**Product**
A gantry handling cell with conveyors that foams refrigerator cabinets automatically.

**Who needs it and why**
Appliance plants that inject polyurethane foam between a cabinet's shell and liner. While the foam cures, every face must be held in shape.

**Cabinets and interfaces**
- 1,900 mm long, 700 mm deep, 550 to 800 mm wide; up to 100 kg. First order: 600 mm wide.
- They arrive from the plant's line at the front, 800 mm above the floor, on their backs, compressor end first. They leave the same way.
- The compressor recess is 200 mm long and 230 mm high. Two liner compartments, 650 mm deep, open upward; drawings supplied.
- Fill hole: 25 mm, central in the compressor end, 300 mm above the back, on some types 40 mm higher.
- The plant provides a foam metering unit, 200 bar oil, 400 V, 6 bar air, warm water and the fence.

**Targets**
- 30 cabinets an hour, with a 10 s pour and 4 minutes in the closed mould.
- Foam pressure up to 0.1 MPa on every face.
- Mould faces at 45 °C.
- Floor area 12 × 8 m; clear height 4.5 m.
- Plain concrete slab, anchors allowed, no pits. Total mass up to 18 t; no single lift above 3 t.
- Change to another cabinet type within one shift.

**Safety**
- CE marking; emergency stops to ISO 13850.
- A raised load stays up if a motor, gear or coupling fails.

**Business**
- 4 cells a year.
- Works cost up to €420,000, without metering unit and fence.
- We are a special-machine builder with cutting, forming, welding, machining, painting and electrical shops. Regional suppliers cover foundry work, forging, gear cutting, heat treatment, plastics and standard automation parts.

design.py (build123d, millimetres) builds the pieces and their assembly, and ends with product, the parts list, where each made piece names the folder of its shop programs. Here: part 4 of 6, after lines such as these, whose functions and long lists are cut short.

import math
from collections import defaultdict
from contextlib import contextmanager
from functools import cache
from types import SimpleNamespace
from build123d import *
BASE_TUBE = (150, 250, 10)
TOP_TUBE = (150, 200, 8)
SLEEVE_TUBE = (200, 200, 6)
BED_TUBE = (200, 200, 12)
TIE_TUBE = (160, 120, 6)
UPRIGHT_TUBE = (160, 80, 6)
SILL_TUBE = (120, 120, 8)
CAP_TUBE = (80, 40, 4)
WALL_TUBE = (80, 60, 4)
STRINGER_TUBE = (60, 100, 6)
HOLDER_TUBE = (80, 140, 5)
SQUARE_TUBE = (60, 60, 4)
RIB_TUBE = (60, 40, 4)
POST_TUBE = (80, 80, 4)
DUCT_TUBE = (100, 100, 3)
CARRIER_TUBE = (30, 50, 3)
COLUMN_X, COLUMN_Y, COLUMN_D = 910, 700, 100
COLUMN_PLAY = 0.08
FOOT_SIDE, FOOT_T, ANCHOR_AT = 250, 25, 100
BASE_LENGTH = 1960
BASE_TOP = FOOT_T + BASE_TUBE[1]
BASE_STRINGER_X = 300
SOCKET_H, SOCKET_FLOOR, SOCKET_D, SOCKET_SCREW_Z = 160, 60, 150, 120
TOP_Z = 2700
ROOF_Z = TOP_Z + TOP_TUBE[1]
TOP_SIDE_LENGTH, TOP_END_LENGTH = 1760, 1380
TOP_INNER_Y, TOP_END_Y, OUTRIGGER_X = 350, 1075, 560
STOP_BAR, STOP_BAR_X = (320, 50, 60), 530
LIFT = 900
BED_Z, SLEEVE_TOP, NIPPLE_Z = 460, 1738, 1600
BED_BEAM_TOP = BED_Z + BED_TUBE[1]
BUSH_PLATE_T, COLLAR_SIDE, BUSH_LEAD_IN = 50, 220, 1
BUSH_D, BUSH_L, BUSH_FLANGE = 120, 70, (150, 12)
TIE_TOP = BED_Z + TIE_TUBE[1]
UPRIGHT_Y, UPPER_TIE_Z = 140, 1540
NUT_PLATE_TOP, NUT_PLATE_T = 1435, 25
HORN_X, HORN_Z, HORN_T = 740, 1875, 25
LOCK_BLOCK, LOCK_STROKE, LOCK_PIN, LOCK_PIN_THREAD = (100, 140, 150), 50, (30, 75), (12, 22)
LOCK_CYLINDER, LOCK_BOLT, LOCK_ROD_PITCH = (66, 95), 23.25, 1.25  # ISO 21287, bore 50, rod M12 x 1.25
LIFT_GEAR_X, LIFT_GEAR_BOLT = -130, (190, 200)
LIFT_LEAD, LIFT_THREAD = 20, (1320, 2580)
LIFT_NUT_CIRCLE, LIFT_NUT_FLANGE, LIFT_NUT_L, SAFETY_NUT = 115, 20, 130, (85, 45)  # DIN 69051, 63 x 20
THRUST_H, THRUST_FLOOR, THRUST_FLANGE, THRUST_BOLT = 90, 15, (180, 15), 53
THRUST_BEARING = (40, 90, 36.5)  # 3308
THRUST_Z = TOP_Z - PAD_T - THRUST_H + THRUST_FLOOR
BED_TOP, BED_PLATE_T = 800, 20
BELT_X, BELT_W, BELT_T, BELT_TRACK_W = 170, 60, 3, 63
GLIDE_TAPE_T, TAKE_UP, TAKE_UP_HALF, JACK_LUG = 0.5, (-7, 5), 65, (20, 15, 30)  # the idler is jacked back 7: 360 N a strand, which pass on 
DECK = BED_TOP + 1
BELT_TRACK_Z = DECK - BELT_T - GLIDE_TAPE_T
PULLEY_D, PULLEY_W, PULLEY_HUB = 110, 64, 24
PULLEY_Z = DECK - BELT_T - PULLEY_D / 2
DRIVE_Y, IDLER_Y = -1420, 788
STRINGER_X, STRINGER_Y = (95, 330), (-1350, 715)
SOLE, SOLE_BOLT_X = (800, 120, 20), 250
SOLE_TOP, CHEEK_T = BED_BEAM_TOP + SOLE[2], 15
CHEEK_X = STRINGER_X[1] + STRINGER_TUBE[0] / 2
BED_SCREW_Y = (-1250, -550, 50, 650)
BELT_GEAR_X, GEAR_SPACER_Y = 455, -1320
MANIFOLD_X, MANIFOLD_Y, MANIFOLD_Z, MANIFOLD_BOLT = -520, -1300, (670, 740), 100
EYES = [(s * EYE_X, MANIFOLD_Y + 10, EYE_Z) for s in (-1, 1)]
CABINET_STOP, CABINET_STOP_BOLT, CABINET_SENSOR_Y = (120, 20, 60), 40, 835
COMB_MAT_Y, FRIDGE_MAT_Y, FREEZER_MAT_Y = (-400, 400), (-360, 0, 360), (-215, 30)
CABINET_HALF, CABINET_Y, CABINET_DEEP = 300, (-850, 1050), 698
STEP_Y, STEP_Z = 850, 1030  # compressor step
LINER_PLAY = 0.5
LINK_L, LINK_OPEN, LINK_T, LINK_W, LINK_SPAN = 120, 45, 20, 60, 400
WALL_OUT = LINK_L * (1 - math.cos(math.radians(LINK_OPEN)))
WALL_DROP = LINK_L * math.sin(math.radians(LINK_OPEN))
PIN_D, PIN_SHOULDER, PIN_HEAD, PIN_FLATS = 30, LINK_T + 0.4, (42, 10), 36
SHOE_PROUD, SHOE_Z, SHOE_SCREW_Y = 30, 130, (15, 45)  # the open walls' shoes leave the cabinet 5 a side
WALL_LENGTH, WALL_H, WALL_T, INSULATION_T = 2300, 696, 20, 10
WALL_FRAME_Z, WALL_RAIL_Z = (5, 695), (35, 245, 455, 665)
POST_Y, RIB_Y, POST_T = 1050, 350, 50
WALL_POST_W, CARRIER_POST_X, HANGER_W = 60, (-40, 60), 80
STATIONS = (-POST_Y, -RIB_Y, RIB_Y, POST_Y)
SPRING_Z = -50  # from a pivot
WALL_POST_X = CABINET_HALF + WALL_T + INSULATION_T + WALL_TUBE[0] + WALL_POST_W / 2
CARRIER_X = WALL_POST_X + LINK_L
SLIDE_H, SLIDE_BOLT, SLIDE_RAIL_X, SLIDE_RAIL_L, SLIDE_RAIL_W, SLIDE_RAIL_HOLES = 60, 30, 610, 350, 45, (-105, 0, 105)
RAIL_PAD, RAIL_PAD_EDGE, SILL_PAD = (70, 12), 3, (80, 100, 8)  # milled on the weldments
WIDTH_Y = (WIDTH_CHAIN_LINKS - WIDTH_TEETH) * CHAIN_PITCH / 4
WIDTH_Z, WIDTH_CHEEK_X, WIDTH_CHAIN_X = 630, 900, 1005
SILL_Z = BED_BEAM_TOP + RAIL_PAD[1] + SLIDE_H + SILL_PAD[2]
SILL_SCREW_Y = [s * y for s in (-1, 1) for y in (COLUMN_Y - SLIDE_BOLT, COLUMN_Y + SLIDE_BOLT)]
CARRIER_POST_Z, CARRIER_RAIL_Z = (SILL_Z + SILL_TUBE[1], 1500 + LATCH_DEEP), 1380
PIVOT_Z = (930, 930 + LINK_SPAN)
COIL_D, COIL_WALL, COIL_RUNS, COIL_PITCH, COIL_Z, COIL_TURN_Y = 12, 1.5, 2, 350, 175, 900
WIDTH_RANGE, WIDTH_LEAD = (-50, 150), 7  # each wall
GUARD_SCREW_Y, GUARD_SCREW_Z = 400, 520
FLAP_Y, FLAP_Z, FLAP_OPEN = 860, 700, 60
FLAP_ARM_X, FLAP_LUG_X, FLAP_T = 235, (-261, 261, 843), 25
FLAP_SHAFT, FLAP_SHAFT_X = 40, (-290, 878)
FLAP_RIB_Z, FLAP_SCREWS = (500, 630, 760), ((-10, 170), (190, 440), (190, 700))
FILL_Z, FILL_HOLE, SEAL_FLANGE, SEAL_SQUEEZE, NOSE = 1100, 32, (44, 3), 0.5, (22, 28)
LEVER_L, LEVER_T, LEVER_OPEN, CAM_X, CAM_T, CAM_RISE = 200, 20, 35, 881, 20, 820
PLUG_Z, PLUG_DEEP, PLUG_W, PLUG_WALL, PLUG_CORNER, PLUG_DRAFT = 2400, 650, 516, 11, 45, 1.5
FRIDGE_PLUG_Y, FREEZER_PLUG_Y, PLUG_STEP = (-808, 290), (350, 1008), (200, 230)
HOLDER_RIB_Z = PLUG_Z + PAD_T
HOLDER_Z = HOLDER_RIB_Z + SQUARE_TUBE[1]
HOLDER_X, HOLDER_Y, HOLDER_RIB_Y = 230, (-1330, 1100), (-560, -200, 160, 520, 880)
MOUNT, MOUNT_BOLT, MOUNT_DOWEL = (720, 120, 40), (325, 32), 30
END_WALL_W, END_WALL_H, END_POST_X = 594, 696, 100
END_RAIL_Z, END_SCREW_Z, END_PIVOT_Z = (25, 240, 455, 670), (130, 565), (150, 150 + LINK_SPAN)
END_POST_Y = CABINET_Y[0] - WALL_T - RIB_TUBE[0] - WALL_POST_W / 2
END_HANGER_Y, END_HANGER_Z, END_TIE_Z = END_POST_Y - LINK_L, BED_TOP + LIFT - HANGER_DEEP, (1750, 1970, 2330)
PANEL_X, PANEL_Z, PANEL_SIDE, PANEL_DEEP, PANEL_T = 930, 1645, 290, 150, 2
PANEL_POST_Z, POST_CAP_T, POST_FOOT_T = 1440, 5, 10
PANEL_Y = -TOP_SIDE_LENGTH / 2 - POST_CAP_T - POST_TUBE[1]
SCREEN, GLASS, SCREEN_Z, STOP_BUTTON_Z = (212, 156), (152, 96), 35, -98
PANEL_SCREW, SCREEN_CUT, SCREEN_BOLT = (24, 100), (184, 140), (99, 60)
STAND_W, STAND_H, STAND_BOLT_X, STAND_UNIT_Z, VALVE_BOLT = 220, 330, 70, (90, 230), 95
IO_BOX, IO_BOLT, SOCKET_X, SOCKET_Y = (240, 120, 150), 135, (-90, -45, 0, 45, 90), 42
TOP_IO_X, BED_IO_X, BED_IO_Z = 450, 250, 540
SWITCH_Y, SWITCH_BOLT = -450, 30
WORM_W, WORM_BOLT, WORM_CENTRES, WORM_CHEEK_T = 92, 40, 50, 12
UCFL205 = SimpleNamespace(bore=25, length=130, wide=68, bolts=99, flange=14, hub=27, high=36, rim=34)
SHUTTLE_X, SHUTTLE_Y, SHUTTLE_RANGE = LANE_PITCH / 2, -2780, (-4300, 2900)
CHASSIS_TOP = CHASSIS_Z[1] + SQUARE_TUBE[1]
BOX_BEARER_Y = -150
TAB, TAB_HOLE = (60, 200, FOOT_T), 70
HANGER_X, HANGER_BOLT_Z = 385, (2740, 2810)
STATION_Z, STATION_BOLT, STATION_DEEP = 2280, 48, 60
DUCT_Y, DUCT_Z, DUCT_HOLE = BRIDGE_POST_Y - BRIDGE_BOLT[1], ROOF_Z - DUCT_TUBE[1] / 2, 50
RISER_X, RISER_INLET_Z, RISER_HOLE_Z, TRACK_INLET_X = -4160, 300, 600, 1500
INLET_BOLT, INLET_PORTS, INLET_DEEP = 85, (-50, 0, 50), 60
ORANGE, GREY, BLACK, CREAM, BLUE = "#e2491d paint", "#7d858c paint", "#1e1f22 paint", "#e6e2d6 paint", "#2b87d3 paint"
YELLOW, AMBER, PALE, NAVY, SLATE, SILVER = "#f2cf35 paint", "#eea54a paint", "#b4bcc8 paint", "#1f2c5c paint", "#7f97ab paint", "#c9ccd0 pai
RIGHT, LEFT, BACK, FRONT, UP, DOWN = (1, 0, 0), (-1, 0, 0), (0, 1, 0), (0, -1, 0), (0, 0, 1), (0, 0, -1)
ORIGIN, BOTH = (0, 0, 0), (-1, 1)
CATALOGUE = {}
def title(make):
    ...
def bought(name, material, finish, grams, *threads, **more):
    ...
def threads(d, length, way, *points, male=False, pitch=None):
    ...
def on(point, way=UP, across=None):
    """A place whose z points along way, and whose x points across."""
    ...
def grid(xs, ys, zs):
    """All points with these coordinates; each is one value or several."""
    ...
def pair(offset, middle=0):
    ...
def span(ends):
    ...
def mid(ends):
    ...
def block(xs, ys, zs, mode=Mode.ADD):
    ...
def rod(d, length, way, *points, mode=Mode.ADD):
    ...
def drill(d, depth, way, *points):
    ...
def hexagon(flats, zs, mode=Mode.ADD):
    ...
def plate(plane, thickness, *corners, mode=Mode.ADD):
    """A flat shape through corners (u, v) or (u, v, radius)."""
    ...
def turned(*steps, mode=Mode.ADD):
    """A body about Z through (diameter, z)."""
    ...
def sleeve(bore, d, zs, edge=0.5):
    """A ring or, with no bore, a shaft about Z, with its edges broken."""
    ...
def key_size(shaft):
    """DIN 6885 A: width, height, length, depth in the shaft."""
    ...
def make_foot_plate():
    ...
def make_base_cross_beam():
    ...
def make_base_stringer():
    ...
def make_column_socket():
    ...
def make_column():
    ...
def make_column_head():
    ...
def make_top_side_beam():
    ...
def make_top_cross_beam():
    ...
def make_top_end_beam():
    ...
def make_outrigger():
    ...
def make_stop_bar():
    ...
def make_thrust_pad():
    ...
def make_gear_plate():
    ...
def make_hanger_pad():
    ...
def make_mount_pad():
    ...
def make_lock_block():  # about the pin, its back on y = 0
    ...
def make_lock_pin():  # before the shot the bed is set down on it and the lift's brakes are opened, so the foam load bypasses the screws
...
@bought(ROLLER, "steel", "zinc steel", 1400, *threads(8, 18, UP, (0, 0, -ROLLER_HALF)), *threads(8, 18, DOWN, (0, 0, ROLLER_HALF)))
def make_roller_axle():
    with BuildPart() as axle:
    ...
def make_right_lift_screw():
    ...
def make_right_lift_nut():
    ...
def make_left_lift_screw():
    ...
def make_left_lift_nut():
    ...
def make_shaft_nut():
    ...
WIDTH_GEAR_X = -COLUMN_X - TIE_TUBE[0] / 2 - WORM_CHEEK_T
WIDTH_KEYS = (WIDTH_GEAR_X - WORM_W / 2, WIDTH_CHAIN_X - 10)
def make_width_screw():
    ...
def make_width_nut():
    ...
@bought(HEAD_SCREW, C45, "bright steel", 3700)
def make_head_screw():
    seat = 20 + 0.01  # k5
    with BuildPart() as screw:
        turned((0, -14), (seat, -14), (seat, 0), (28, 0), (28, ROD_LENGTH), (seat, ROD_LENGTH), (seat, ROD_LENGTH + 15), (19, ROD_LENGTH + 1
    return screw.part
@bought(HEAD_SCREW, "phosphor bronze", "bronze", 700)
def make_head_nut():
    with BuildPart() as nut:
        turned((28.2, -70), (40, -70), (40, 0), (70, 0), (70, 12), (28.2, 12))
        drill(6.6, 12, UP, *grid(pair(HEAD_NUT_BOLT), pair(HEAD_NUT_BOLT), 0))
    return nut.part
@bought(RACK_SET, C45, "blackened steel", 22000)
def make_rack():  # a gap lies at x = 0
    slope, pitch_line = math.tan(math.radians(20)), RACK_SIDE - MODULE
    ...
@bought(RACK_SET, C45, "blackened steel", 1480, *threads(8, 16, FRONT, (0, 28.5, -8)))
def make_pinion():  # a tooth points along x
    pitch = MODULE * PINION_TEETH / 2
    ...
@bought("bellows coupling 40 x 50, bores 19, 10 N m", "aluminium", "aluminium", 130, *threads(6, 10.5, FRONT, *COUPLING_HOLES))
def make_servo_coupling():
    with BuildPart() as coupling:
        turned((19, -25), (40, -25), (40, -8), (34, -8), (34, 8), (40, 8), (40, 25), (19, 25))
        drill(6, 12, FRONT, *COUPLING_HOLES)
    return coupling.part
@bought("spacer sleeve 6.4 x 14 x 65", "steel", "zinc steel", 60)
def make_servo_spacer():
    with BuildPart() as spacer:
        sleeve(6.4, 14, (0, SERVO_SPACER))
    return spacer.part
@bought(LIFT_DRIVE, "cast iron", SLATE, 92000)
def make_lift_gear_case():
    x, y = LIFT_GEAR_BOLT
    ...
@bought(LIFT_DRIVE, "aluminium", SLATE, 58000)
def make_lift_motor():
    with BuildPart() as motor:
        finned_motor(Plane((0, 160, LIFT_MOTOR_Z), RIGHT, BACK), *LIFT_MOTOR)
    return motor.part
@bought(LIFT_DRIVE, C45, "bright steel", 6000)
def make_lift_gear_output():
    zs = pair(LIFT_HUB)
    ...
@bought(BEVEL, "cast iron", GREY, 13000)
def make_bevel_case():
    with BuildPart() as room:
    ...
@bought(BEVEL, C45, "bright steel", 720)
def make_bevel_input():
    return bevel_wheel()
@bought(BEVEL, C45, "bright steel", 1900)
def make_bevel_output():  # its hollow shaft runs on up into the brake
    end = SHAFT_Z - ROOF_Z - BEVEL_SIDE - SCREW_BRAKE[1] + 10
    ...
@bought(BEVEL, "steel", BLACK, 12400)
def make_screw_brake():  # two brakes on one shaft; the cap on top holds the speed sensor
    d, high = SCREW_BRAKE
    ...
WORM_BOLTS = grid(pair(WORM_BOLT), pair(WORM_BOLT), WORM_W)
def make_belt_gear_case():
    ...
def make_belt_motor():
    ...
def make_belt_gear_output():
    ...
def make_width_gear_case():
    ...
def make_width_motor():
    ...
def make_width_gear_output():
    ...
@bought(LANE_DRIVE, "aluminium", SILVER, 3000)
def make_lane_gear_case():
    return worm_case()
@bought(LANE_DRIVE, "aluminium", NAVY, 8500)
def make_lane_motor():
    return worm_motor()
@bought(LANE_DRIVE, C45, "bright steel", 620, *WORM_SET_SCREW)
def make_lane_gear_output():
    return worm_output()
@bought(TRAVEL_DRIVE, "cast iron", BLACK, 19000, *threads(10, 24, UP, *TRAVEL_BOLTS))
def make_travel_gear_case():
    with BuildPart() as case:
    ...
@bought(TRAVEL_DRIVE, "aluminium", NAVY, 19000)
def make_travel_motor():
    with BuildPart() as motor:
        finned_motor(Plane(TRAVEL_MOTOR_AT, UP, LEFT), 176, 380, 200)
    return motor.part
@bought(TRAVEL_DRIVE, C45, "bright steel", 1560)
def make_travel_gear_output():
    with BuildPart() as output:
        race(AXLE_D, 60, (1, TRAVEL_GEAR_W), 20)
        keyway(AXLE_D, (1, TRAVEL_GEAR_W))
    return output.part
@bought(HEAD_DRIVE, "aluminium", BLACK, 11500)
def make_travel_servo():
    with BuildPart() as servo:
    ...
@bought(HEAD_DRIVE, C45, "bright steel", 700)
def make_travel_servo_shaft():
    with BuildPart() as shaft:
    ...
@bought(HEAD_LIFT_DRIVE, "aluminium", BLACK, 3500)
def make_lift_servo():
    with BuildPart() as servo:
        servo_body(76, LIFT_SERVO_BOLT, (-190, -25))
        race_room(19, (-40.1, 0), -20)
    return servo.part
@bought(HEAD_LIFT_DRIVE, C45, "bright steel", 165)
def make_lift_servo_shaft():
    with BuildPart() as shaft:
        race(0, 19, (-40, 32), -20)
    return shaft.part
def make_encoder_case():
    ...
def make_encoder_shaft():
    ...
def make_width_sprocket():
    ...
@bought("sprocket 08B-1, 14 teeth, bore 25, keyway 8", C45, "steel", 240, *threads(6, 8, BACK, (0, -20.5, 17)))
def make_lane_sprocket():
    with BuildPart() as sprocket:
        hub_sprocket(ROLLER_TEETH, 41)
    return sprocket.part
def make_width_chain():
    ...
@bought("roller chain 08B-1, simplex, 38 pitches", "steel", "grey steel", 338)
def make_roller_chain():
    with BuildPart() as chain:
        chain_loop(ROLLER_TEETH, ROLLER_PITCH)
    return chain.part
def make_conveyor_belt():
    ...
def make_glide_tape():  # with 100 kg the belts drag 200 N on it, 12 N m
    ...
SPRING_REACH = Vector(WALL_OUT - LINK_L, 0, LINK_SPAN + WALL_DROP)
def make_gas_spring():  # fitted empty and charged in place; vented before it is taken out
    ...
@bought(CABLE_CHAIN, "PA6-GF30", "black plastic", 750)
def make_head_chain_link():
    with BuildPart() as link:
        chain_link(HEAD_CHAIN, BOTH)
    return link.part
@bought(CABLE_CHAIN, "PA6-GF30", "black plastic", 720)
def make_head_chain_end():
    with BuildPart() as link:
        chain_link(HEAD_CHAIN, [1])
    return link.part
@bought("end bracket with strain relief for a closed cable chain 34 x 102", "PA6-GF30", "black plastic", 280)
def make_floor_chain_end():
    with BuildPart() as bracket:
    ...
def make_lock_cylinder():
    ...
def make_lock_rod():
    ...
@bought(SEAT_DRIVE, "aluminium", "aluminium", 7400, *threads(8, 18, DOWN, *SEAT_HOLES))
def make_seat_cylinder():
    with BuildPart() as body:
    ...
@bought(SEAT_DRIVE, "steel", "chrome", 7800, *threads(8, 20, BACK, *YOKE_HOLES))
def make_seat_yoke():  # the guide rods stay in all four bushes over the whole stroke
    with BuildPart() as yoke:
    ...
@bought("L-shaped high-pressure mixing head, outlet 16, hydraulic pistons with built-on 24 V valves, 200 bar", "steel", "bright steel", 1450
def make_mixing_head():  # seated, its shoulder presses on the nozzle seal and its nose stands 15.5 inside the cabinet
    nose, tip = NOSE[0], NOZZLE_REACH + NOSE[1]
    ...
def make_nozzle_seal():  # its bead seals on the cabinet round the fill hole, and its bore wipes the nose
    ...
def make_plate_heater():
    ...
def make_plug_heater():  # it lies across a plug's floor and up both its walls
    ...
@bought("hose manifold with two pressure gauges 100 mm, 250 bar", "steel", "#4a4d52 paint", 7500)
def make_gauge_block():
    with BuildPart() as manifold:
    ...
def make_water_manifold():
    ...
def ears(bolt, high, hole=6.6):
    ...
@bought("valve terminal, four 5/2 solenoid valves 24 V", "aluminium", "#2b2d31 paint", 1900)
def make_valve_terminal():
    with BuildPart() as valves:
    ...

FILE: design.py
@bought("air service unit G1/2: shut-off valve, filter regulator, gauge and solenoid dump valve 24 V, 6 bar", "aluminium", SILVER, 1900)
def make_air_service_unit():
    with BuildPart() as unit:
        ears(VALVE_BOLT, 50)
        block(pair(80), pair(28), (0, 66))
        rod(46, 150, BACK, *grid(pair(42), -70, 36))
        rod(42, 20, UP, (42, 0, 66))
        block(pair(11), pair(15), (66, 96))  # the dump valve's solenoid
    return unit.part


# Controls and sensors

def cable_bush(length):
    turned((42, -length), (DUCT_HOLE - 2, -length), (DUCT_HOLE, 1 - length), (DUCT_HOLE, 0), (58, 0), (58, 3), (46, 3), (42, 1))  # its gripping ribs are not drawn


@bought("ribbed cable grommet for a 50 hole, bore 42", "TPE", "black rubber", 12)
def make_grommet():
    with BuildPart() as grommet:
        cable_bush(12)
    return grommet.part


@bought("ribbed cable grommet for a 50 hole, bore 42, sleeve 153 long", "TPE", "black rubber", 100)
def make_long_grommet():
    with BuildPart() as grommet:
        cable_bush(TOP_TUBE[0] + 3)
    return grommet.part


@bought("inlet block with a keyed hybrid socket 400 V 63 A and two hose couplings", "aluminium", BLACK, 900)
def make_inlet_block():
    with BuildPart() as inlet:
        ears(INLET_BOLT, 40)
        block(pair(75), pair(25), (0, 40))
        rod(30, INLET_DEEP, UP, *grid(INLET_PORTS, 0, 0))
    return inlet.part


@bought("field drive and I/O box, IP67, looped bus 400 V 63 A / 24 V 10 A: isolator, fused branches, inverters with safe torque off and chopper, keyed plugs",
        "aluminium", "#2b2d31 paint", 5000)
def make_field_box():
    wide, high, deep = IO_BOX
    with BuildPart() as box:
        block(pair(wide / 2), pair(high / 2), (0, deep))
        chamfer(box.edges().filter_by(Axis.Z), 8)
        ears(IO_BOLT, 40)
        rod(22, 12, UP, *grid(SOCKET_X, (-SOCKET_Y, 0, SOCKET_Y), deep))
    return box.part


@bought("braking resistor 100 ohm, 300 W, 3 kW for 10 s, IP65, with thermal switch", "aluminium", "aluminium", 1400)
def make_braking_resistor():  # it takes the 15 kJ of each descent
    with BuildPart() as resistor:
        block(pair(IO_BOX[0] / 2), pair(40), (0, 40))
        for y in range(-30, 31, 15):
            block(pair(IO_BOX[0] / 2), pair(4, y), (30, 40), Mode.SUBTRACT)
        ears(IO_BOLT, 40)
    return resistor.part


TOUCH_PANEL, SCREEN_HOLES = "touch panel 7 inch, 24 V 12 W", grid(pair(SCREEN_BOLT[0]), pair(SCREEN_BOLT[1]), 0)


@bought(TOUCH_PANEL, "aluminium", BLACK, 1300, *threads(4, 10, UP, *SCREEN_HOLES))
def make_touch_panel():
    with BuildPart() as panel:
        block(pair(SCREEN[0] / 2), pair(SCREEN[1] / 2), (0, 12))
        fillet(panel.edges().filter_by(Axis.Z), 6)
        block(pair(SCREEN_CUT[0] / 2 - 0.5), pair(SCREEN_CUT[1] / 2 - 0.5), (-45, 0))
        block(pair(GLASS[0] / 2), pair(GLASS[1] / 2), (9, 12), Mode.SUBTRACT)
        drill(4, 10, UP, *SCREEN_HOLES)
    return panel.part


@bought(TOUCH_PANEL, "glass", "#eef3f6 plastic", 90)
def make_touch_screen():
    with BuildPart() as glass:
        block(pair(GLASS[0] / 2), pair(GLASS[1] / 2), (9, 11.5))
    return glass.part


STOP_BUTTON = "mushroom emergency stop button 22 mm with yellow plate, 24 V, two opening contacts"


@bought(STOP_BUTTON, "PA6", "yellow plastic", 42, *threads(22, 13, DOWN, ORIGIN, male=True, pitch=1.5))
def make_stop_button_body():
    with BuildPart() as body:
        turned((0, -47), (20, -47), (20, -13), (22, -13), (22, 0), (60, 0), (60, 1), (29.5, 1), (29.5, 11), (18.2, 11), (18.2, 0), (0, 0))
    return body.part


@cache
def mushroom():
    with BuildPart() as head:
        turned((0, 5), (18.1, 5), (18.1, 20), (40, 20), (40, 39), (0, 39))
        fillet(head.edges().filter_by(GeomType.CIRCLE).sort_by(Axis.Z)[-1], 9)
    return head.part


@bought(STOP_BUTTON, "PA6", "red plastic", 14)
def make_stop_button_head():
    return mushroom()


STOP_STATION = "mushroom emergency stop button in a yellow box, IP65, 24 V, two opening contacts"


@bought(STOP_STATION, "PC", "yellow plastic", 190)
def make_stop_station():
    with BuildPart() as box:
        block(pair(36), pair(36), (0, STATION_DEEP))
        fillet(box.edges().filter_by(Axis.Z), 6)
        ears(STATION_BOLT, 30, 4.5)
        rod(29.5, 11, UP, (0, 0, STATION_DEEP))
        drill(18.2, 11, UP, (0, 0, STATION_DEEP))
    return box.part


@bought(STOP_STATION, "PA6", "red plastic", 14)
def make_stop_station_head():
    return mushroom()


@bought("fixing ring M22 x 1.5 for a push button", "PA6", "grey plastic", 4, *threads(22, 6, DOWN, ORIGIN, pitch=1.5))
def make_stop_button_nut():
    with BuildPart() as nut:
        hexagon(28, (-6, 0))
        drill(22, 6, DOWN, ORIGIN)
    return nut.part


@bought("through-beam light barrier 24 V, sender or receiver", "ABS", "red plastic", 60)
def make_light_barrier():
    with BuildPart() as eye:
        block(pair(20), pair(28), (0, 24))
        rod(14, 44, RIGHT, (-22, 0, 12))
        drill(4.5, 24, UP, *grid(0, pair(15), 0))
    return eye.part


@bought("diffuse photoelectric sensor 24 V with background suppression, range 300", "ABS", "black plastic", 60)
def make_lane_sensor():  # it looks up past the end roller
    with BuildPart() as eye:
        block(pair(20), pair(28), (0, 24))
        rod(14, 30, BACK, (0, 0, 12))
        drill(4.5, 24, UP, *grid(0, pair(15), 0))
    return eye.part


@bought("inductive limit switch 24 V, range 30, 40 x 40 x 125", "PBT-GF30", "black plastic", 240)
def make_limit_switch():
    with BuildPart() as switch:
        ears(SWITCH_BOLT, 40)
        block(pair(20), pair(20), (0, 125))
    return switch.part


@bought("inductive sensor M18 x 1, 24 V, range 8", "brass", "chrome", 70, *threads(18, 56, DOWN, ORIGIN, male=True, pitch=1))
def make_docking_sensor():
    with BuildPart() as sensor:
        sleeve(0, 18, (-56, 20))
        hexagon(24, (0, 4))
    return sensor.part


@bought("inductive sensor M18 x 1, short and flush, 24 V, range 8", "brass", "chrome", 40, *threads(18, BED_PLATE_T, DOWN, ORIGIN, male=True, pitch=1))
def make_cabinet_sensor():
    with BuildPart() as sensor:
        sleeve(0, 18, (-BED_PLATE_T, 20))
        hexagon(24, (0, 4))
    return sensor.part


@bought("refrigerator cabinet 1900 x 600 x 700, steel shell and liner, with a non-return flap behind its fill hole", "steel", "#e9edf3 paint", 45000, prop=True)
def make_cabinet():
    front, rear, step = CABINET_Y[0] + 0.5, CABINET_Y[1] - 1, STEP_Z + 1 - DECK
    liners = [Pos(0, mid(ends), PLUG_Z - LIFT - DECK) * plug_form(span(ends), ledge, skin=LINER_PLAY) for ends, ledge in ((FRIDGE_PLUG_Y, (0, 0)), (FREEZER_PLUG_Y, PLUG_STEP))]
    with BuildPart() as cabinet:
        plate(Plane.YZ.offset(0.5 - CABINET_HALF), 2 * CABINET_HALF - 1, (front, 0), (STEP_Y - 1, 0), (STEP_Y - 1, step), (rear - 20, step), (rear, step + 20), (rear, CABINET_DEEP), (front, CABINET_DEEP))
        add(liners, mode=Mode.SUBTRACT)
        drill(NOSE[0] + 3, 40, FRONT, (0, rear, FILL_Z - DECK))  # fill hole; the room between shell and liner is drawn full
        drill(30, 10, BACK, *grid((-180, 0, 180), front, 560))
    return cabinet.part


# Putting together: each call records a copy's place, its body, its joins and its step in the order

cell = SimpleNamespace(frame=Location(), body="ground", steps=None, order=[], places=defaultdict(list), bodies=defaultdict(list), fitted=defaultdict(list), boxes=[],
                       **{key: [] for key in ("joins", "joints", "stops", "loops", "couples", "followers", "springs", "drives", "tools", "cables", "mounted")})
cell.steps = cell.order
HALF_TURNS = (Rot(0, 0, 0), Rot(0, 0, 180))
ALONG_Y = Rot(0, 0, 90)
PANEL = on((PANEL_X, PANEL_Y, PANEL_Z), FRONT)
TOP_BOX = Pos(TOP_IO_X, -COLUMN_Y, ROOF_Z)
BED_BOX = on((BED_IO_X, BED_TUBE[0] / 2 - COLUMN_Y, BED_IO_Z), BACK)
BED_INLET = on((PANEL_X, PANEL_Y + POST_TUBE[1] / 2, PANEL_POST_Z - POST_FOOT_T), DOWN, FRONT)
RISER_INLET = on((RISER_X - DUCT_TUBE[0] / 2, DUCT_Y, RISER_INLET_Z), LEFT, UP)
SHUTTLE_BOX = Pos(SHUTTLE_X, SHUTTLE_Y + BOX_BEARER_Y, CHASSIS_TOP)


def spot(point):
    return [round(v, 4) for v in (cell.frame * Pos(*point)).position]


def aim(way):
    return [round(v, 6) for v in (cell.frame * Pos(*way)).position - cell.frame.position]


@contextmanager
def within(place=Location(), body=None):
    before = cell.frame, cell.body
    cell.frame, cell.body = cell.frame * place, body or cell.body
    yield
    cell.frame, cell.body = before


@cache
def box_corners(make, sizes):
    box = make(*sizes).bounding_box(optimal=False)
    return grid(*zip(box.min, box.max))


def add_step(copies, first_box, way, words):
    way = aim(way)
    reach = [sum(a * b for a, b in zip(corner, way)) for box in cell.boxes[first_box:] for corner in box]
    if "path" in words:
        words["path"] = [aim(move) for move in words["path"]]
    elif "in_place" not in words:
        words = {"from": way, "travel": round(max(reach) - min(reach) + 20), **words}
    cell.steps.append({"put": copies, **words})


@contextmanager
def aside(name, way=UP, **words):
    """What is put inside is built first, and then comes in as one."""
    outer, first_box, name = cell.steps, len(cell.boxes), f"{name} {1 + sum(step.get('group', '').rpartition(' ')[0] == name for step in cell.order)}"
    cell.steps = []
    yield
    cell.order.append({"group": name, "steps": cell.steps})
    cell.steps = outer
    add_step([f"@{name}"], first_box, way, words)


def copy_of(make, place, body=None, sizes=()):
    name = title(make) + (" M{}x{}".format(*sizes) if sizes else "")
    place = cell.frame * (place if isinstance(place, Location) else Pos(*place))
    cell.places[name].append(place)
    cell.boxes.append([tuple((place * Pos(*corner)).position) for corner in box_corners(make, sizes)])
    copy = f"{name}-{len(cell.places[name])}"
    cell.bodies[body or cell.body].append(copy)
    cell.fitted[make].append((place, body or cell.body))
    return copy


def join(how, copy, *others):
    cell.joins += [[copy, other, how] for other in others]


def put(make, place=ORIGIN, way=UP, body=None, **words):
    copy = copy_of(make, place, body)
    add_step([copy], -1, way, words)
    return copy


def weld(make, place, *others, way=UP, **words):
    """MAG fillet welds."""
    copy = put(make, place, way, **words)
    join("weld", copy, *others)
    return copy


def press(make, place, other, way=UP, **words):
    copy = put(make, place, way, **words)
    join("press", copy, other)
    return copy


def unit(*parts, way=UP, **words):
    """The parts of a bought unit, each (make, body) or (make, body, place)."""
    copies = [copy_of(make, place[0] if place else ORIGIN, body) for make, body, *place in parts]
    add_step(copies, -len(copies), way, words)
    return copies

def screws(d, length, way, *points, make=make_cap_screw, body=None, **words):
    """Screws, link pins and studs go in with medium-strength thread locker."""
    CATALOGUE[f"{title(make)} M{d}x{length}"] = {"bought": f"{STANDARDS[make]} M{d}x{length}"}
    copies = [copy_of(make, on(p, way), body, (d, length)) for p in points]
    add_step(copies, -1, way, words or {"travel": length + 5})
    return copies


def set_screw(shaft, z, body, d=6, length=6):
    """It bears, from +y, on a shaft that lies along z."""
    screws(d, length, BACK, (0, shaft / 2 + length, z), make=make_set_screw, body=body)


def key(shaft, z, body, make=None):
    return put(make or (make_small_key if shaft <= 30 else make_large_key), (shaft / 2 - key_size(shaft)[3], 0, z), RIGHT, body)


def anchors(make, *points):
    cell.mounted += [put(make, p) for p in points]


def anchor_tab(place, *others):
    with within(place):
        tab = weld(make_anchor_tab, ORIGIN, *others)
        cell.mounted.append(tab)
        anchors(make_small_anchor, (0, TAB_HOLE, TAB[2]))
    return tab


def joint(name, kind, at, axis, parent=None, **words):
    """A joint, and the body of the same name that it moves."""
    cell.joints.append({"name": name, "type": kind, "on": parent or cell.body, "moves": name, "at": spot(at), "axis": aim(axis), **words})
    return name


def couple(follows, leads, *between, **words):
    cell.couples.append({"follows": follows, "drive": leads, "between": list(between), **words})


def drive(name, by, rated, peak, speed, brake=True):
    cell.drives.append({"joint": name, "by": list(by), "rated": rated, "peak": peak, "speed": speed, "brake": brake})


def by_its_ears(make, place, bolt):
    with within(place):
        put(make)
        screws(6, 16, UP, *grid(pair(bolt), 0, 6))


def flange_bearing(size, shaft_body, **words):
    housing, insert = (make_small_bearing_housing, make_small_bearing_ring) if size is UCFL205 else (make_large_bearing_housing, make_large_bearing_ring)
    unit((housing, None), (insert, shaft_body), **words)


def flange_screws(size, length=30, **words):
    for x in pair(size.bolts / 2):
        screws(14, length, UP, (x, 0, size.flange), **words)


def worm_screws():
    screws(8, 100, UP, *WORM_BOLTS)


def cam_follower(name, grip):
    """Its stud passes a plate of this thickness, under z = 0."""
    _, roller = unit((make_follower_stud, None), (make_follower_ring, joint(name, "hinge", ORIGIN, UP)))
    put(make_follower_nut, (0, 0, -grip), DOWN, travel=60)
    return roller


def stick(make, face, *places):
    """Mats and tapes hold by their own adhesive."""
    for place in places:
        with within(place):
            join("glue", put(make), face)


# One jig

CORNERS = [(sx, sy) for sy in BOTH for sx in BOTH]


def build_base():
    with aside("base"):
        beams = {s: None for s in BOTH}
        beams[-1] = put(make_base_cross_beam, (0, -COLUMN_Y, FOOT_T))
        stringers = [weld(make_base_stringer, (x, 0, FOOT_T), beams[-1]) for x in (*pair(COLUMN_X), *pair(BASE_STRINGER_X))]
        beams[1] = weld(make_base_cross_beam, (0, COLUMN_Y, FOOT_T), *stringers)
        for sx, sy in CORNERS:
            with within(Pos(sx * COLUMN_X, sy * COLUMN_Y) * HALF_TURNS[sx < 0]):
                cell.mounted.append(weld(make_foot_plate, ORIGIN, beams[sy], way=DOWN))
                weld(make_column_socket, (0, 0, BASE_TOP), beams[sy])
        weld(make_cam_ear, (CAM_X + CAM_T, 0, 0), beams[1], way=BACK)
        for sx, sy in CORNERS:
            press(make_base_plug, on((sx * BASE_LENGTH / 2, sy * COLUMN_Y, FOOT_T + BASE_TUBE[1] / 2), (sx, 0, 0)), beams[sy], (sx, 0, 0))
    for sx, sy in CORNERS:
        with within(Pos(sx * COLUMN_X, sy * COLUMN_Y) * HALF_TURNS[sx < 0]):
            screws(24, 40, UP, (ANCHOR_AT, 0, 40), make=make_hexagon_screw)
            anchors(make_large_anchor, *grid(pair(ANCHOR_AT), pair(ANCHOR_AT), FOOT_T))


def build_columns():
    """They go down through the bushes of the bed, which stands on blocks on the base."""
    for sx, sy in CORNERS:
        with within(Pos(sx * COLUMN_X, sy * COLUMN_Y) * HALF_TURNS[sx < 0]):
            put(make_column, (0, 0, BASE_TOP + SOCKET_FLOOR), travel=SLEEVE_TOP + BUSH_FLANGE[1] - BASE_TOP - SOCKET_FLOOR + 20)
            screws(16, 25, RIGHT, ((COLUMN_D - COLUMN_PLAY) / 2 + 25, 0, BASE_TOP + SOCKET_SCREW_Z), make=make_set_screw)


def build_bed_frame():
    sleeves, seats, ties = {}, [], {}
    for sx in BOTH:
        with within(Pos(sx * COLUMN_X, 0, 0)), aside("bed side", (sx, 0, 0)):
            ties[sx] = put(make_lower_tie, (0, 0, BED_Z))
            uprights = {sy: weld(make_bed_upright, (0, sy * UPRIGHT_Y, TIE_TOP), ties[sx]) for sy in BOTH}
            weld(make_nut_plate, (0, 0, NUT_PLATE_TOP), *uprights.values())
            for sy in BOTH:
                y = sy * COLUMN_Y
                post = sleeves[sx, sy] = weld(make_bed_sleeve, Pos(0, y, BED_Z + BUSH_PLATE_T) * HALF_TURNS[sx < 0], ties[sx])
                weld(make_upper_tie, (0, sy * (COLUMN_Y - SLEEVE_TUBE[1] / 2 + UPRIGHT_Y - UPRIGHT_TUBE[1] / 2) / 2, UPPER_TIE_Z), post, uprights[sy], way=RIGHT)
                seats.append((weld(make_sleeve_foot, on((0, y, BED_Z + BUSH_PLATE_T), DOWN), post, ties[sx], way=DOWN), (sx * COLUMN_X, y, BED_Z), DOWN))
                seats.append((weld(make_sleeve_collar, (0, y, SLEEVE_TOP - BUSH_PLATE_T), post), (sx * COLUMN_X, y, SLEEVE_TOP), UP))
                weld(make_lock_horn, Pos(sx * (HORN_X - COLUMN_X), y + sy * (SLEEVE_TUBE[1] + HORN_T) / 2, HORN_Z) * HALF_TURNS[sx < 0], post, way=(0, sy, 0))
                weld(make_width_cheek, Pos(sx * (WIDTH_CHEEK_X - COLUMN_X), sy * WIDTH_Y, WIDTH_Z) * HALF_TURNS[sx < 0], ties[sx])
        if sx < 0:
            beams = {sy: weld(make_bed_cross_beam, (0, sy * COLUMN_Y, BED_Z), sleeves[sx, sy], way=RIGHT) for sy in BOTH}
            middle = weld(make_bed_middle_beam, (0, 0, BED_Z), ties[sx], way=RIGHT)
    join("weld", ties[1], middle)
    for sy in BOTH:
        join("weld", sleeves[1, sy], beams[sy])
        weld(make_gear_cheek, on((WIDTH_GEAR_X, sy * WIDTH_Y, WIDTH_Z), LEFT, UP), ties[-1], way=LEFT)
        for x in pair(SLIDE_RAIL_X):
            weld(make_rail_pad, (x, sy * COLUMN_Y, BED_BEAM_TOP), beams[sy])
    lugs = [weld(make_flap_lug, (x, FLAP_Y, FLAP_Z), root, way=BACK) for x, root in zip(FLAP_LUG_X, (beams[1], beams[1], sleeves[1, 1]))]
    for seat, point, way in seats:
        press(make_guide_bush, on(point, way), seat, way)
    for x, lug in zip(FLAP_LUG_X, lugs):
        press(make_flap_bush, on((x, FLAP_Y, FLAP_Z), RIGHT), lug, RIGHT)
    for sx, sy in CORNERS:
        put(make_grease_nipple, on((sx * (COLUMN_X + SLEEVE_TUBE[0] / 2), sy * COLUMN_Y, NIPPLE_Z), (sx, 0, 0)), (sx, 0, 0))
    by_its_ears(make_field_box, BED_BOX, IO_BOLT)


def build_width_drive(n):
    """Two lead screws, tied by a chain, move both wall carriers alike."""
    carriers = {1: joint(f"width {n}", "slide", (CARRIER_X, 0, SILL_Z), RIGHT, range=WIDTH_RANGE),
                -1: joint(f"left carrier {n}", "slide", (-CARRIER_X, 0, SILL_Z), LEFT, range=WIDTH_RANGE)}
    spindles, sprockets = [], []
    for y, name in zip(pair(WIDTH_Y), ("front", "rear")):
        with within(on((0, y, WIDTH_Z), RIGHT, BACK)):
            spindle = joint(f"{name} width screw {n}", "hinge", ORIGIN, UP)
            seats = [on((0, 0, s * WIDTH_CHEEK_X), (0, 0, -s), (-s, 0, 0)) for s in BOTH]
            with aside("width screw", path=[(0, 300, 0), (0, 0, 2400)]):
                screw, *nuts = unit((make_width_screw, spindle), *[(make_width_nut, carriers[s], on((0, 0, s * CARRIER_X), BACK, UP)) for s in BOTH])
                for seat in seats:
                    with within(seat):
                        flange_bearing(UCFL205, spindle, way=DOWN, travel=260)
                        set_screw(25, UCFL205.high - 5, spindle)
            for seat in seats:
                with within(seat):
                    flange_screws(UCFL205, travel=150)
            key(25, WIDTH_KEYS[1], spindle)
            with within(on((0, 0, WIDTH_CHAIN_X), DOWN)):
                sprockets.append(put(make_width_sprocket, way=DOWN, body=spindle))
                screws(6, 16, FRONT, (0, -28.5, 17), make=make_set_screw, body=spindle, travel=50)
            if y < 0:
                key(25, WIDTH_KEYS[0], spindle)
            with within(on((0, 0, WIDTH_GEAR_X), DOWN)):
                if y < 0:
                    case, _, output = unit((make_width_gear_case, None), (make_width_motor, None), (make_width_gear_output, spindle))
                    worm_screws()
                    set_screw(25, WORM_W + 7, spindle, length=8)
                    couple(spindle, carriers[1], screw, nuts[1], ratio=-360 / WIDTH_LEAD, unit=True)
                    couple(carriers[-1], spindle, nuts[0], screw, ratio=-WIDTH_LEAD / 360, unit=True)
                    drive(carriers[1], (case, output), 7400, 14000, 10)  # 55 N m shared by both walls, threads at 30%; 94 Hz at top speed
                else:
                    unit((make_encoder_case, None), (make_encoder_shaft, spindle), travel=130)
                    screws(8, 16, UP, *grid(pair(WORM_BOLT), pair(WORM_BOLT), 6)[::3])
                    set_screw(25, 27, spindle)
            spindles.append(spindle)
    chain = put(make_width_chain, on((WIDTH_CHAIN_X, -WIDTH_Y, WIDTH_Z), RIGHT), in_place="wound")
    couple(spindles[1], spindles[0], *sprockets[::-1], ratio=1, belt=chain)
    with within(Pos(COLUMN_X + TIE_TUBE[0] / 2, 0, GUARD_SCREW_Z)):
        put(make_width_chain_guard, way=RIGHT)
        screws(6, 10, RIGHT, *grid(2, pair(GUARD_SCREW_Y), 0))
    for sx, sy in CORNERS:
        with within(Pos(sx * SLIDE_RAIL_X, sy * COLUMN_Y, BED_BEAM_TOP + RAIL_PAD[1]) * HALF_TURNS[sx < 0]):
            put(make_width_rail)
            screws(12, 40, UP, *grid(SLIDE_RAIL_HOLES, 0, 21))
            put(make_width_carriage, (CARRIER_X - SLIDE_RAIL_X, 0, 0), LEFT, carriers[sx], travel=220)
    return carriers


def build_conveyor_frame():
    sole = put(make_conveyor_sole, (0, -COLUMN_Y, BED_BEAM_TOP))
    stringers = {x: weld(make_conveyor_stringer, (x, mid(STRINGER_Y), SOLE_TOP), sole) for x in (*pair(STRINGER_X[0]), *pair(STRINGER_X[1]))}
    weld(make_conveyor_sole, (0, COLUMN_Y, BED_BEAM_TOP), *stringers.values(), way=DOWN)
    weld(make_comb_abutment, (0, STRINGER_Y[0], BED_TOP - 5 - STRINGER_TUBE[1]), *[stringers[x] for x in pair(STRINGER_X[0])], way=FRONT)
    cheeks = {(s, y): weld(make, Pos(s * (CHEEK_X + CHEEK_T / 2), y, PULLEY_Z) * HALF_TURNS[y > 0], stringers[s * STRINGER_X[1]], way=(s, 0, 0))
              for s in BOTH for make, y in ((make_conveyor_cheek, DRIVE_Y), (make_idler_cheek, IDLER_Y))}
    for s in BOTH:
        y = IDLER_Y + TAKE_UP[0] - TAKE_UP_HALF - JACK_LUG[1] / 2 - 3
        weld(make_jack_lug, Pos(s * (CHEEK_X + 1.5 * CHEEK_T), y, PULLEY_Z) * HALF_TURNS[s < 0], cheeks[s, IDLER_Y], way=(s, 0, 0))
    spacer = weld(make_gear_spacer, ((CHEEK_X + CHEEK_T + BELT_GEAR_X - WORM_CHEEK_T) / 2, GEAR_SPACER_Y, PULLEY_Z - SQUARE_TUBE[1] / 2), cheeks[1, DRIVE_Y], way=RIGHT)
    gear_cheek = weld(make_gear_cheek, on((BELT_GEAR_X, DRIVE_Y, PULLEY_Z), RIGHT, FRONT), spacer, way=RIGHT)
    back = weld(make_manifold_plate, (MANIFOLD_X, MANIFOLD_Y, MANIFOLD_Z[0]), cheeks[-1, DRIVE_Y], way=LEFT)
    for point, root in zip(EYES, (back, gear_cheek)):
        weld(make_sensor_post, point, root)


def build_belt_shafts(n):
    shafts, pulleys = [], []
    for name, y, make in ((f"belts {n}", DRIVE_Y, make_belt_drive_shaft), (f"idler {n}", IDLER_Y, make_belt_idler_shaft)):
        with within(on((0, y, PULLEY_Z), RIGHT, BACK)):
            shaft = joint(name, "hinge", ORIGIN, UP)
            seats = [on((0, 0, s * CHEEK_X), (0, 0, -s), (-s, 0, 0)) for s in BOTH]
            hubs = [on((0, 0, s * BELT_X), (0, 0, s), (s, 0, 0)) for s in BOTH]
            if y == IDLER_Y:
                for s in BOTH:
                    with within(Pos(0, 0, s * (CHEEK_X + 1.5 * CHEEK_T))):
                        put(make_take_up_plate, way=(0, 0, s))
                        screws(8, 35, LEFT, (-TAKE_UP_HALF - 35, 0, 0))
            for seat in seats:
                with within(seat):
                    flange_bearing(UCFL205, shaft)
                    flange_screws(UCFL205, 30 + CHEEK_T * (y == IDLER_Y))
            pulleys.append([put(make_belt_pulley, hub, BACK, shaft) for hub in hubs])
            put(make, body=shaft)
            for seat, hub in zip(seats, hubs):
                with within(seat):
                    set_screw(24.96, UCFL205.high - 5, shaft)
                with within(hub):
                    set_screw(24.96, (PULLEY_W + PULLEY_HUB) / 2, shaft, 8, 16)
            if y == DRIVE_Y:
                key(25, BELT_GEAR_X + WORM_W / 2, shaft)
                with within(Pos(0, 0, BELT_GEAR_X)):
                    case, _, output = unit((make_belt_gear_case, None), (make_belt_motor, None), (make_belt_gear_output, shaft))
                    worm_screws()
                    set_screw(24.96, WORM_W + 7, shaft, length=8)
                drive(shaft, (case, output), 48, 90, 330)
            shafts.append(shaft)
    return shafts, pulleys


def build_conveyor(n):
    with aside("conveyor", travel=1400):
        build_conveyor_frame()
        shafts, pulleys = build_belt_shafts(n)
    screws(12, 35, UP, *grid(pair(SOLE_BOLT_X), pair(COLUMN_Y), SOLE_TOP))
    with within(Pos(0, 0, BED_TOP)), aside("comb plate"):
        comb = put(make_comb_plate)
        stick(make_plate_heater, comb, *[on((0, y, -BED_PLATE_T), DOWN, BACK) for y in COMB_MAT_Y])
        stick(make_glide_tape, comb, *[Pos(x, 0, BELT_TRACK_Z - BED_TOP) for x in pair(BELT_X)])
        put(make_cabinet_sensor, on((0, CABINET_SENSOR_Y, -BED_PLATE_T), DOWN), DOWN)
        put(make_cabinet_stop, (0, STEP_Y, 0), BACK)
        screws(8, 35, BACK, *grid(pair(CABINET_STOP_BOLT), STEP_Y + CABINET_STOP[1], -BED_PLATE_T / 2))
    screws(6, 30, UP, *grid(pair(STRINGER_X[0]), BED_SCREW_Y, BED_TOP), make=make_sunk_screw)
    for x, driver, idler in zip(pair(BELT_X), *pulleys):
        belt = put(make_conveyor_belt, (x, (DRIVE_Y + IDLER_Y) / 2, PULLEY_Z), in_place="wound")
        couple(shafts[1], shafts[0], idler, driver, ratio=1, belt=belt)
    for z in MANIFOLD_Z:
        with within(on((MANIFOLD_X, MANIFOLD_Y, z), FRONT)):
            put(make_water_manifold)
            screws(8, 55, UP, *grid(pair(MANIFOLD_BOLT), 0, 45))
    for point in EYES:
        with within(on(point, FRONT)):
            put(make_light_barrier)
            screws(4, 30, UP, *grid(0, pair(15), 24))
    cell.tools.append({"on": comb, "at": spot((0, mid(CABINET_Y), BED_TOP)), "payload_kg": 100})
    return comb


def hang_wall(wall, carrier, stations, angle, open_stop):
    """Two parallel links at each post. The carrier's lower pivot is the origin, the wall lies toward -x, and the links lie level when it is shut.

    The last part of the bed's rise shuts it: the stop bars press a side wall's posts down, and the comb plate lifts the end wall's, each through a glide.
    """
    reach = Vector(-LINK_L, 0, 0).rotate(Axis.Y, angle)
    closing, first = (0, -math.copysign(1, angle), 0), None
    for z, name in ((0, "lower"), (LINK_SPAN, "upper")):
        pivot = Vector(0, 0, z)
        link = joint(f"{wall} {name} links", "hinge", pivot, closing, carrier, range=[0, LINK_OPEN])  # the links of one level are separate, and swing alike as one body
        for y in stations:
            s = math.copysign(1, y)
            seat = on((0, y + s * POST_T / 2, z), (0, s, 0), reach)
            way_out = [(0, 60 * s, 0), (0, 0, LINK_SPAN / 4 - z / 2), (200, 0, 0), (0, 0, math.copysign(1200, angle))]
            with aside("link", path=way_out), within(seat * Pos(0, 0, (PIN_SHOULDER - LINK_T) / 2), link):
                eye = put(make_wall_link)
                for x in (0, LINK_L):
                    press(make_link_bush, (x, 0, 0), eye)
            with within(seat):
                put(make_link_pin, body=carrier)
                put(make_link_pin, (LINK_L, 0, 0), body=wall)
        if first:
            cell.loops.append({"between": [link, wall], "at": spot(pivot + reach), "axis": aim(closing)})
        else:
            first = link
            joint(wall, "hinge", pivot + reach, closing, link, range=[-LINK_OPEN, 0])
    cell.stops.append({"joint": first, "at": 0, "between": open_stop})
    return first


def build_side_wall(wall, carrier, comb, mouth):
    """The right wall; the left one is the same, turned round. mouth: the sign of y at the end where the cabinet comes in."""
    with within(Pos(CARRIER_X, 0, 0), carrier):
        with aside("wall carrier"):
            sill = put(make_carrier_sill, (0, 0, SILL_Z))
            for y in pair(COLUMN_Y):
                weld(make_sill_pad, (0, y, SILL_Z), sill, way=DOWN)
            posts = [weld(make_carrier_post if y > 0 else make_mirrored_carrier_post, (0, y, PIVOT_Z[0]), sill) for y in STATIONS]
            for k in range(len(STATIONS) - 1):
                weld(make_carrier_rail, (CARRIER_POST_X[1] - CARRIER_TUBE[0] / 2 - 5, mid(STATIONS[k:k + 2]), CARRIER_RAIL_Z), *posts[k:k + 2], way=RIGHT)
            buffers = [put(make_buffer, on((CARRIER_POST_X[0], y, mid(PIVOT_Z)), LEFT), LEFT) for y in pair(POST_Y)]
        for d, length, ys in ((10, 30, SILL_SCREW_Y), (16, 30, pair(WIDTH_Y))):
            screws(d, length, UP, *grid(pair(SLIDE_BOLT), ys, SILL_Z + SILL_TUBE[2]), path=[(0, 0, SILL_TUBE[1] + 30), (-200, 0, 0), (0, 0, 1200)])
    with within(Pos(WALL_OUT, 0, WALL_DROP), wall), aside("side wall", path=[(-150, 0, 0), (0, 0, 1200)]):
        x = CABINET_HALF + WALL_T + INSULATION_T + WALL_TUBE[0] / 2
        stile_y, stile_z = (WALL_LENGTH - CAP_TUBE[1]) / 2, BED_TOP + WALL_FRAME_Z[0]
        stile = put(make_wall_stile, (x, -stile_y, stile_z))
        rails = [weld(make_wall_rail, (x, 0, BED_TOP + z - WALL_TUBE[1] / 2), stile, way=RIGHT) for z in WALL_RAIL_Z]
        weld(make_wall_stile, (x, stile_y, stile_z), *rails, way=BACK)
        posts = [weld(make_wall_post, Pos(WALL_POST_X, y, PIVOT_Z[0]) * HALF_TURNS[y < 0], *rails, way=RIGHT) for y in STATIONS]
        for y in STATIONS:
            put(make_glide, (WALL_POST_X, y, PIVOT_Z[0] + WALL_POST_TOP))
        with within(Pos(CABINET_HALF, 0, BED_TOP)):
            put(make_wall_insulation, (WALL_T, 0, 0), LEFT)
            with aside("heated plate", LEFT):
                face = put(make_side_plate)
                put(make_heating_coil, (WALL_T - COIL_D / 2, 0, 0), RIGHT)
            screws(10, 30, RIGHT, *[(WALL_T + INSULATION_T + WALL_TUBE[2], y, z) for _, y, z in WALL_SCREWS], travel=120)
            with within(on((0, mouth * WALL_LENGTH / 2, SHOE_Z), (0, 0, -mouth))):
                put(make_entry_shoe, way=LEFT)
                screws(6, 45, LEFT, *grid(-SHOE_PROUD, SHOE_SCREW_Y, 0), make=make_sunk_screw)
    with within(Pos(CARRIER_X, 0, PIVOT_Z[0])):
        link = hang_wall(wall, carrier, STATIONS, LINK_OPEN, [posts[0], buffers[0]])
        cell.stops.append({"joint": link, "at": LINK_OPEN, "between": [face, comb]})
        for s in BOTH:
            foot, eye, inward = Vector(0, s * (RIB_Y - POST_T / 2), SPRING_Z), Vector(0, -15 * s, 0), (0, -s, 0)
            spring = put(make_gas_spring, Pos(foot + eye) * Rot(0, math.degrees(math.atan2(SPRING_REACH.X, SPRING_REACH.Z)), 0), inward, carrier)
            put(make_shoulder_screw, on(foot, inward), body=carrier, path=[(0, -70 * s, 0), (130, 0, 0), (0, 0, 1200)])
            put(make_shoulder_screw, on(foot + SPRING_REACH, inward), inward, wall)
            cell.springs.append({"copy": spring, "from": [carrier, spot(foot + eye)], "to": [wall, spot(foot + eye + SPRING_REACH)]})


def build_flap(n, comb):
    flap = joint(f"flap {n}", "hinge", (0, FLAP_Y, FLAP_Z), RIGHT, range=[0, FLAP_OPEN])
    with within(Pos(0, FLAP_Y, FLAP_Z) * Rot(-FLAP_OPEN, 0, 0), flap):
        with aside("flap", UP):
            arms = [put(make_flap_arm, (-FLAP_ARM_X, 0, 0))]
            ribs = [weld(make_flap_rib, (0, FLAP_FACE.corners[2][0] + 5 + RIB_TUBE[0] / 2, z - RIB_TUBE[1] / 2), arms[0], way=RIGHT) for z in FLAP_RIB_Z]
            arms.append(weld(make_flap_arm, (FLAP_ARM_X, 0, 0), *ribs, way=RIGHT))
            with aside("flap face", FRONT):
                face, ((near, z), (far, _)), half = put(make_flap_face, ALONG_Y), FLAP_FACE.corners[1:3], FLAP_FACE.thickness / 2
                stick(make_plate_heater, face, on((0, (near + far) / 2, z - half), DOWN))
                join("snap", put(make_nozzle_seal, on((0, far + half, FILL_Z - FLAP_Z), BACK), BACK), face)
            screws(8, 25, FRONT, *[(x, y, z) for y, z in FLAP_SCREWS for x in pair(FLAP_ARM_X)], make=make_sunk_screw)
        lever = Rot(LEVER_OPEN + FLAP_OPEN, 0, 0) * on((FLAP_SHAFT_X[1], 0, 0), RIGHT)
        with aside("flap shaft", RIGHT):
            weld(make_flap_lever, lever, put(make_flap_shaft, on(ORIGIN, RIGHT)), way=RIGHT)
            with within(lever * Pos(LEVER_L, 0, 0)):
                roller = cam_follower(f"flap roller {n}", LEVER_T)
        for x, arm in zip(pair(FLAP_ARM_X), arms):
            press(make_cross_pin, on((x, 0, 0), BACK), arm, BACK)
    cell.stops.append({"joint": flap, "at": FLAP_OPEN, "between": [face, comb]})
    return flap, roller


def build_lift_screw(name, lift, hand):
    """The nut is bolted under the nut plate on its fitting sleeve; the screw is wound in from above and pushes the sleeve out."""
    make_screw, make_nut = (make_right_lift_screw, make_right_lift_nut) if hand > 0 else (make_left_lift_screw, make_left_lift_nut)
    spindle, flange_z = joint(name, "hinge", (0, 0, THRUST_Z), UP), NUT_PLATE_TOP - NUT_PLATE_T
    nut = put(make_nut, (0, 0, flange_z), body=lift, path=[(0, 0, -LIFT_NUT_L - 20), (hand * 400, 0, 0), (0, -2000, 0)])
    screws(12, 40, DOWN, *[(x, y, flange_z - LIFT_NUT_FLANGE) for x, y, _ in NUT_BOLTS], body=lift, path=[(0, 0, -100), (hand * 400, 0, 0), (0, -2000, 0)])
    with within(Pos(0, 0, THRUST_Z)), aside("lift screw", travel=700):
        screw = put(make_screw, body=spindle)
        with aside("thrust bearing", travel=400):
            housing = put(make_thrust_housing)
            outer, inner = unit((make_thrust_outer_ring, None), (make_thrust_inner_ring, spindle), travel=THRUST_H)
        join("press", outer, housing)
        join("press", inner, screw)
        put(make_shaft_nut, (0, 0, THRUST_BEARING[2]), body=spindle, travel=330)
        put(make_bearing_spacer, (0, 0, THRUST_BEARING[2]), travel=330)
    couple(spindle, lift, screw, nut, ratio=-360 * hand / LIFT_LEAD, unit=True)
    return spindle


def lock_place(sx, sy):
    return Pos(sx * HORN_X, sy * (COLUMN_Y + TOP_TUBE[0] / 2), HORN_Z + LIFT) * HALF_TURNS[sy > 0]


def build_top_frame():
    left = put(make_top_side_beam, (-COLUMN_X, 0, TOP_Z))
    beams = {y: weld(make_top_cross_beam, (0, y, TOP_Z), left) for y in (*pair(COLUMN_Y), *pair(TOP_INNER_Y))}
    sides = {-1: left, 1: weld(make_top_side_beam, (COLUMN_X, 0, TOP_Z), *beams.values())}
    for s in BOTH:
        outriggers = [weld(make_outrigger, (x, s * (COLUMN_Y + TOP_END_Y) / 2, TOP_Z), beams[s * COLUMN_Y]) for x in pair(OUTRIGGER_X)]
        beams[s * POST_Y] = weld(make_top_end_beam, (0, s * TOP_END_Y, TOP_Z), *outriggers)
        weld(make_thrust_pad, (s * COLUMN_X, 0, TOP_Z), sides[s], way=DOWN)
        weld(make_mount_pad, (0, s * COLUMN_Y, TOP_Z - MOUNT[2]), beams[s * COLUMN_Y], way=DOWN)
    for x, y, z in grid(pair(STOP_BAR_X), STATIONS, TOP_Z):
        weld(make_stop_bar, (x, y, z), beams[y], way=DOWN)
    weld(make_cam_stay, (CAM_X + CAM_T, 0, 0), sides[1], way=DOWN)
    for x in pair(HANGER_X):
        weld(make_hanger_pad, (x, TOP_END_Y + TOP_TUBE[0] / 2, TOP_Z), beams[POST_Y], way=BACK)
    for sx, sy in CORNERS:
        weld(make_column_head, on((sx * COLUMN_X, sy * COLUMN_Y, TOP_Z), DOWN), sides[sx], way=DOWN)
        weld(make_lock_block, lock_place(sx, sy), beams[sy * COLUMN_Y], way=DOWN)
    weld(make_gear_plate, (LIFT_GEAR_X, 0, ROOF_Z), *[beams[y] for y in pair(TOP_INNER_Y)])
    cap = weld(make_post_cap, (COLUMN_X, -TOP_SIDE_LENGTH / 2, TOP_Z), sides[1], way=FRONT)
    post = weld(make_panel_post, (PANEL_X, PANEL_Y + POST_TUBE[1] / 2, PANEL_POST_Z), cap, way=FRONT)
    weld(make_post_foot, (PANEL_X, PANEL_Y + POST_TUBE[1] / 2, PANEL_POST_Z), post, way=DOWN)
    back = weld(make_panel_back, PANEL, post, way=FRONT)
    press(make_grommet, PANEL * Pos(0, 0, PANEL_BACK.thickness), back, FRONT)
    z = TOP_Z + TOP_TUBE[1] / 2
    for sx, sy in CORNERS:
        press(make_top_plug, on((sx * TOP_END_LENGTH / 2, sy * TOP_END_Y, z), (sx, 0, 0)), beams[sy * POST_Y], (sx, 0, 0))
        if (sx, sy) != (1, -1):
            press(make_top_plug, on((sx * COLUMN_X, sy * TOP_SIDE_LENGTH / 2, z), (0, sy, 0)), sides[sx], (0, sy, 0))


def build_locks(n):
    for k, corner in enumerate(CORNERS, 1):
        with within(lock_place(*corner) * on((0, -LOCK_BLOCK[1], 0), BACK)):
            lock = joint(f"lock {n} {k}", "slide", ORIGIN, UP, range=[0, LOCK_STROKE])
            with aside("lock", DOWN):
                cylinder = unit((make_lock_cylinder, None), (make_lock_rod, lock))
                put(make_lock_pin, (0, 0, 8), body=lock)
            screws(6, 110, DOWN, *[(s * LOCK_BOLT, -s * LOCK_BOLT, -LOCK_CYLINDER[1]) for s in BOTH])
            drive(lock, cylinder, 1178, 1178, 200, brake=False)

def build_plug_holder(n):
    with aside("plug holder", DOWN):
        base = put(make_plug_base, (0, 0, PLUG_Z))
        ribs = [weld(make_holder_rib, (0, y, HOLDER_RIB_Z), base) for y in (END_HANGER_Y, *HOLDER_RIB_Y)]
        beams = [weld(make_holder_beam, (x, mid(HOLDER_Y), HOLDER_Z), *ribs) for x in pair(HOLDER_X)]
        front_y, z = HOLDER_Y[0] - HOLDER_TUBE[0] / 2, HOLDER_Z + HOLDER_TUBE[1]
        front = weld(make_holder_front, (0, front_y, HOLDER_Z), *beams, way=FRONT)
        mounts = [weld(make_mount_plate, (0, y, z), *beams) for y in pair(COLUMN_Y)]
        pivots = Pos(0, END_HANGER_Y, BED_TOP + LIFT + END_PIVOT_Z[0]) * Rot(0, 0, -90)
        hangers = [weld(make_end_hanger if y > 0 else make_mirrored_end_hanger, pivots * Pos(0, y, 0), base, way=DOWN) for y in pair(END_POST_X)]
        for tie_z in END_TIE_Z:
            weld(make_end_hanger_tie, (0, END_HANGER_Y, tie_z), *hangers, way=FRONT)
        with within(pivots):
            buffers = [put(make_buffer, on((-HANGER_W / 2, y, LINK_SPAN / 2), LEFT), LEFT) for y in pair(END_POST_X)]
        for s, mount in zip(BOTH, mounts):
            press(make_mount_dowel if s < 0 else make_diamond_dowel, (0, s * COLUMN_Y, z + MOUNT[2]), mount)
            press(make_holder_plug, on((s * (HOLDER_X + HOLDER_TUBE[0] / 2), front_y, HOLDER_Z + HOLDER_TUBE[1] / 2), (s, 0, 0)), front, (s, 0, 0))
        for make, ends, mats in ((make_fridge_plug, FRIDGE_PLUG_Y, FRIDGE_MAT_Y), (make_freezer_plug, FREEZER_PLUG_Y, FREEZER_MAT_Y)):
            with within(Pos(0, mid(ends), PLUG_Z)), aside("plug", DOWN):
                stick(make_plug_heater, put(make), *[Pos(0, y, PLUG_WALL - PLUG_DEEP) for y in mats])
            screws(16, 50, UP, *plug_bolts(ends, HOLDER_RIB_Z))
        wall = f"end wall {n}"
        with within(Pos(0, -WALL_OUT, BED_TOP + LIFT - WALL_DROP), wall), aside("end wall", DOWN, travel=800):
            y = CABINET_Y[0] - WALL_T - RIB_TUBE[0] / 2
            stile = put(make_end_stile, (-END_STILE_X, y, WALL_FRAME_Z[0]))
            rails = [weld(make_end_rail, (0, y, rail_z - RIB_TUBE[1] / 2), stile, way=FRONT) for rail_z in END_RAIL_Z]
            weld(make_end_stile, (END_STILE_X, y, WALL_FRAME_Z[0]), *rails, way=RIGHT)
            posts = [weld(make_end_post, Pos(x, END_POST_Y, END_PIVOT_Z[0]) * ALONG_Y * HALF_TURNS[x > 0], *rails, way=FRONT) for x in pair(END_POST_X)]
            for x in pair(END_POST_X):
                put(make_glide, on((x, END_POST_Y, END_PIVOT_Z[0] + END_POST_FOOT), DOWN), DOWN)
            with aside("end plate", BACK):
                face = put(make_end_plate, (0, CABINET_Y[0], 0))
                stick(make_plate_heater, face, on((0, CABINET_Y[0] - WALL_T, mid(END_RAIL_Z[1:3])), FRONT))
            screws(10, 20, FRONT, *grid(pair(END_STILE_X), CABINET_Y[0] - WALL_T - RIB_TUBE[2], END_SCREW_Z), travel=90)
        with within(pivots):
            link = hang_wall(wall, "ground", pair(END_POST_X), -LINK_OPEN, [posts[0], buffers[0]])
        cell.stops.append({"joint": link, "at": LINK_OPEN, "between": [face, base]})
    screws(20, 70, DOWN, *grid(pair(MOUNT_BOLT[0]), [y + dy for y in pair(COLUMN_Y) for dy in pair(MOUNT_BOLT[1])], z))
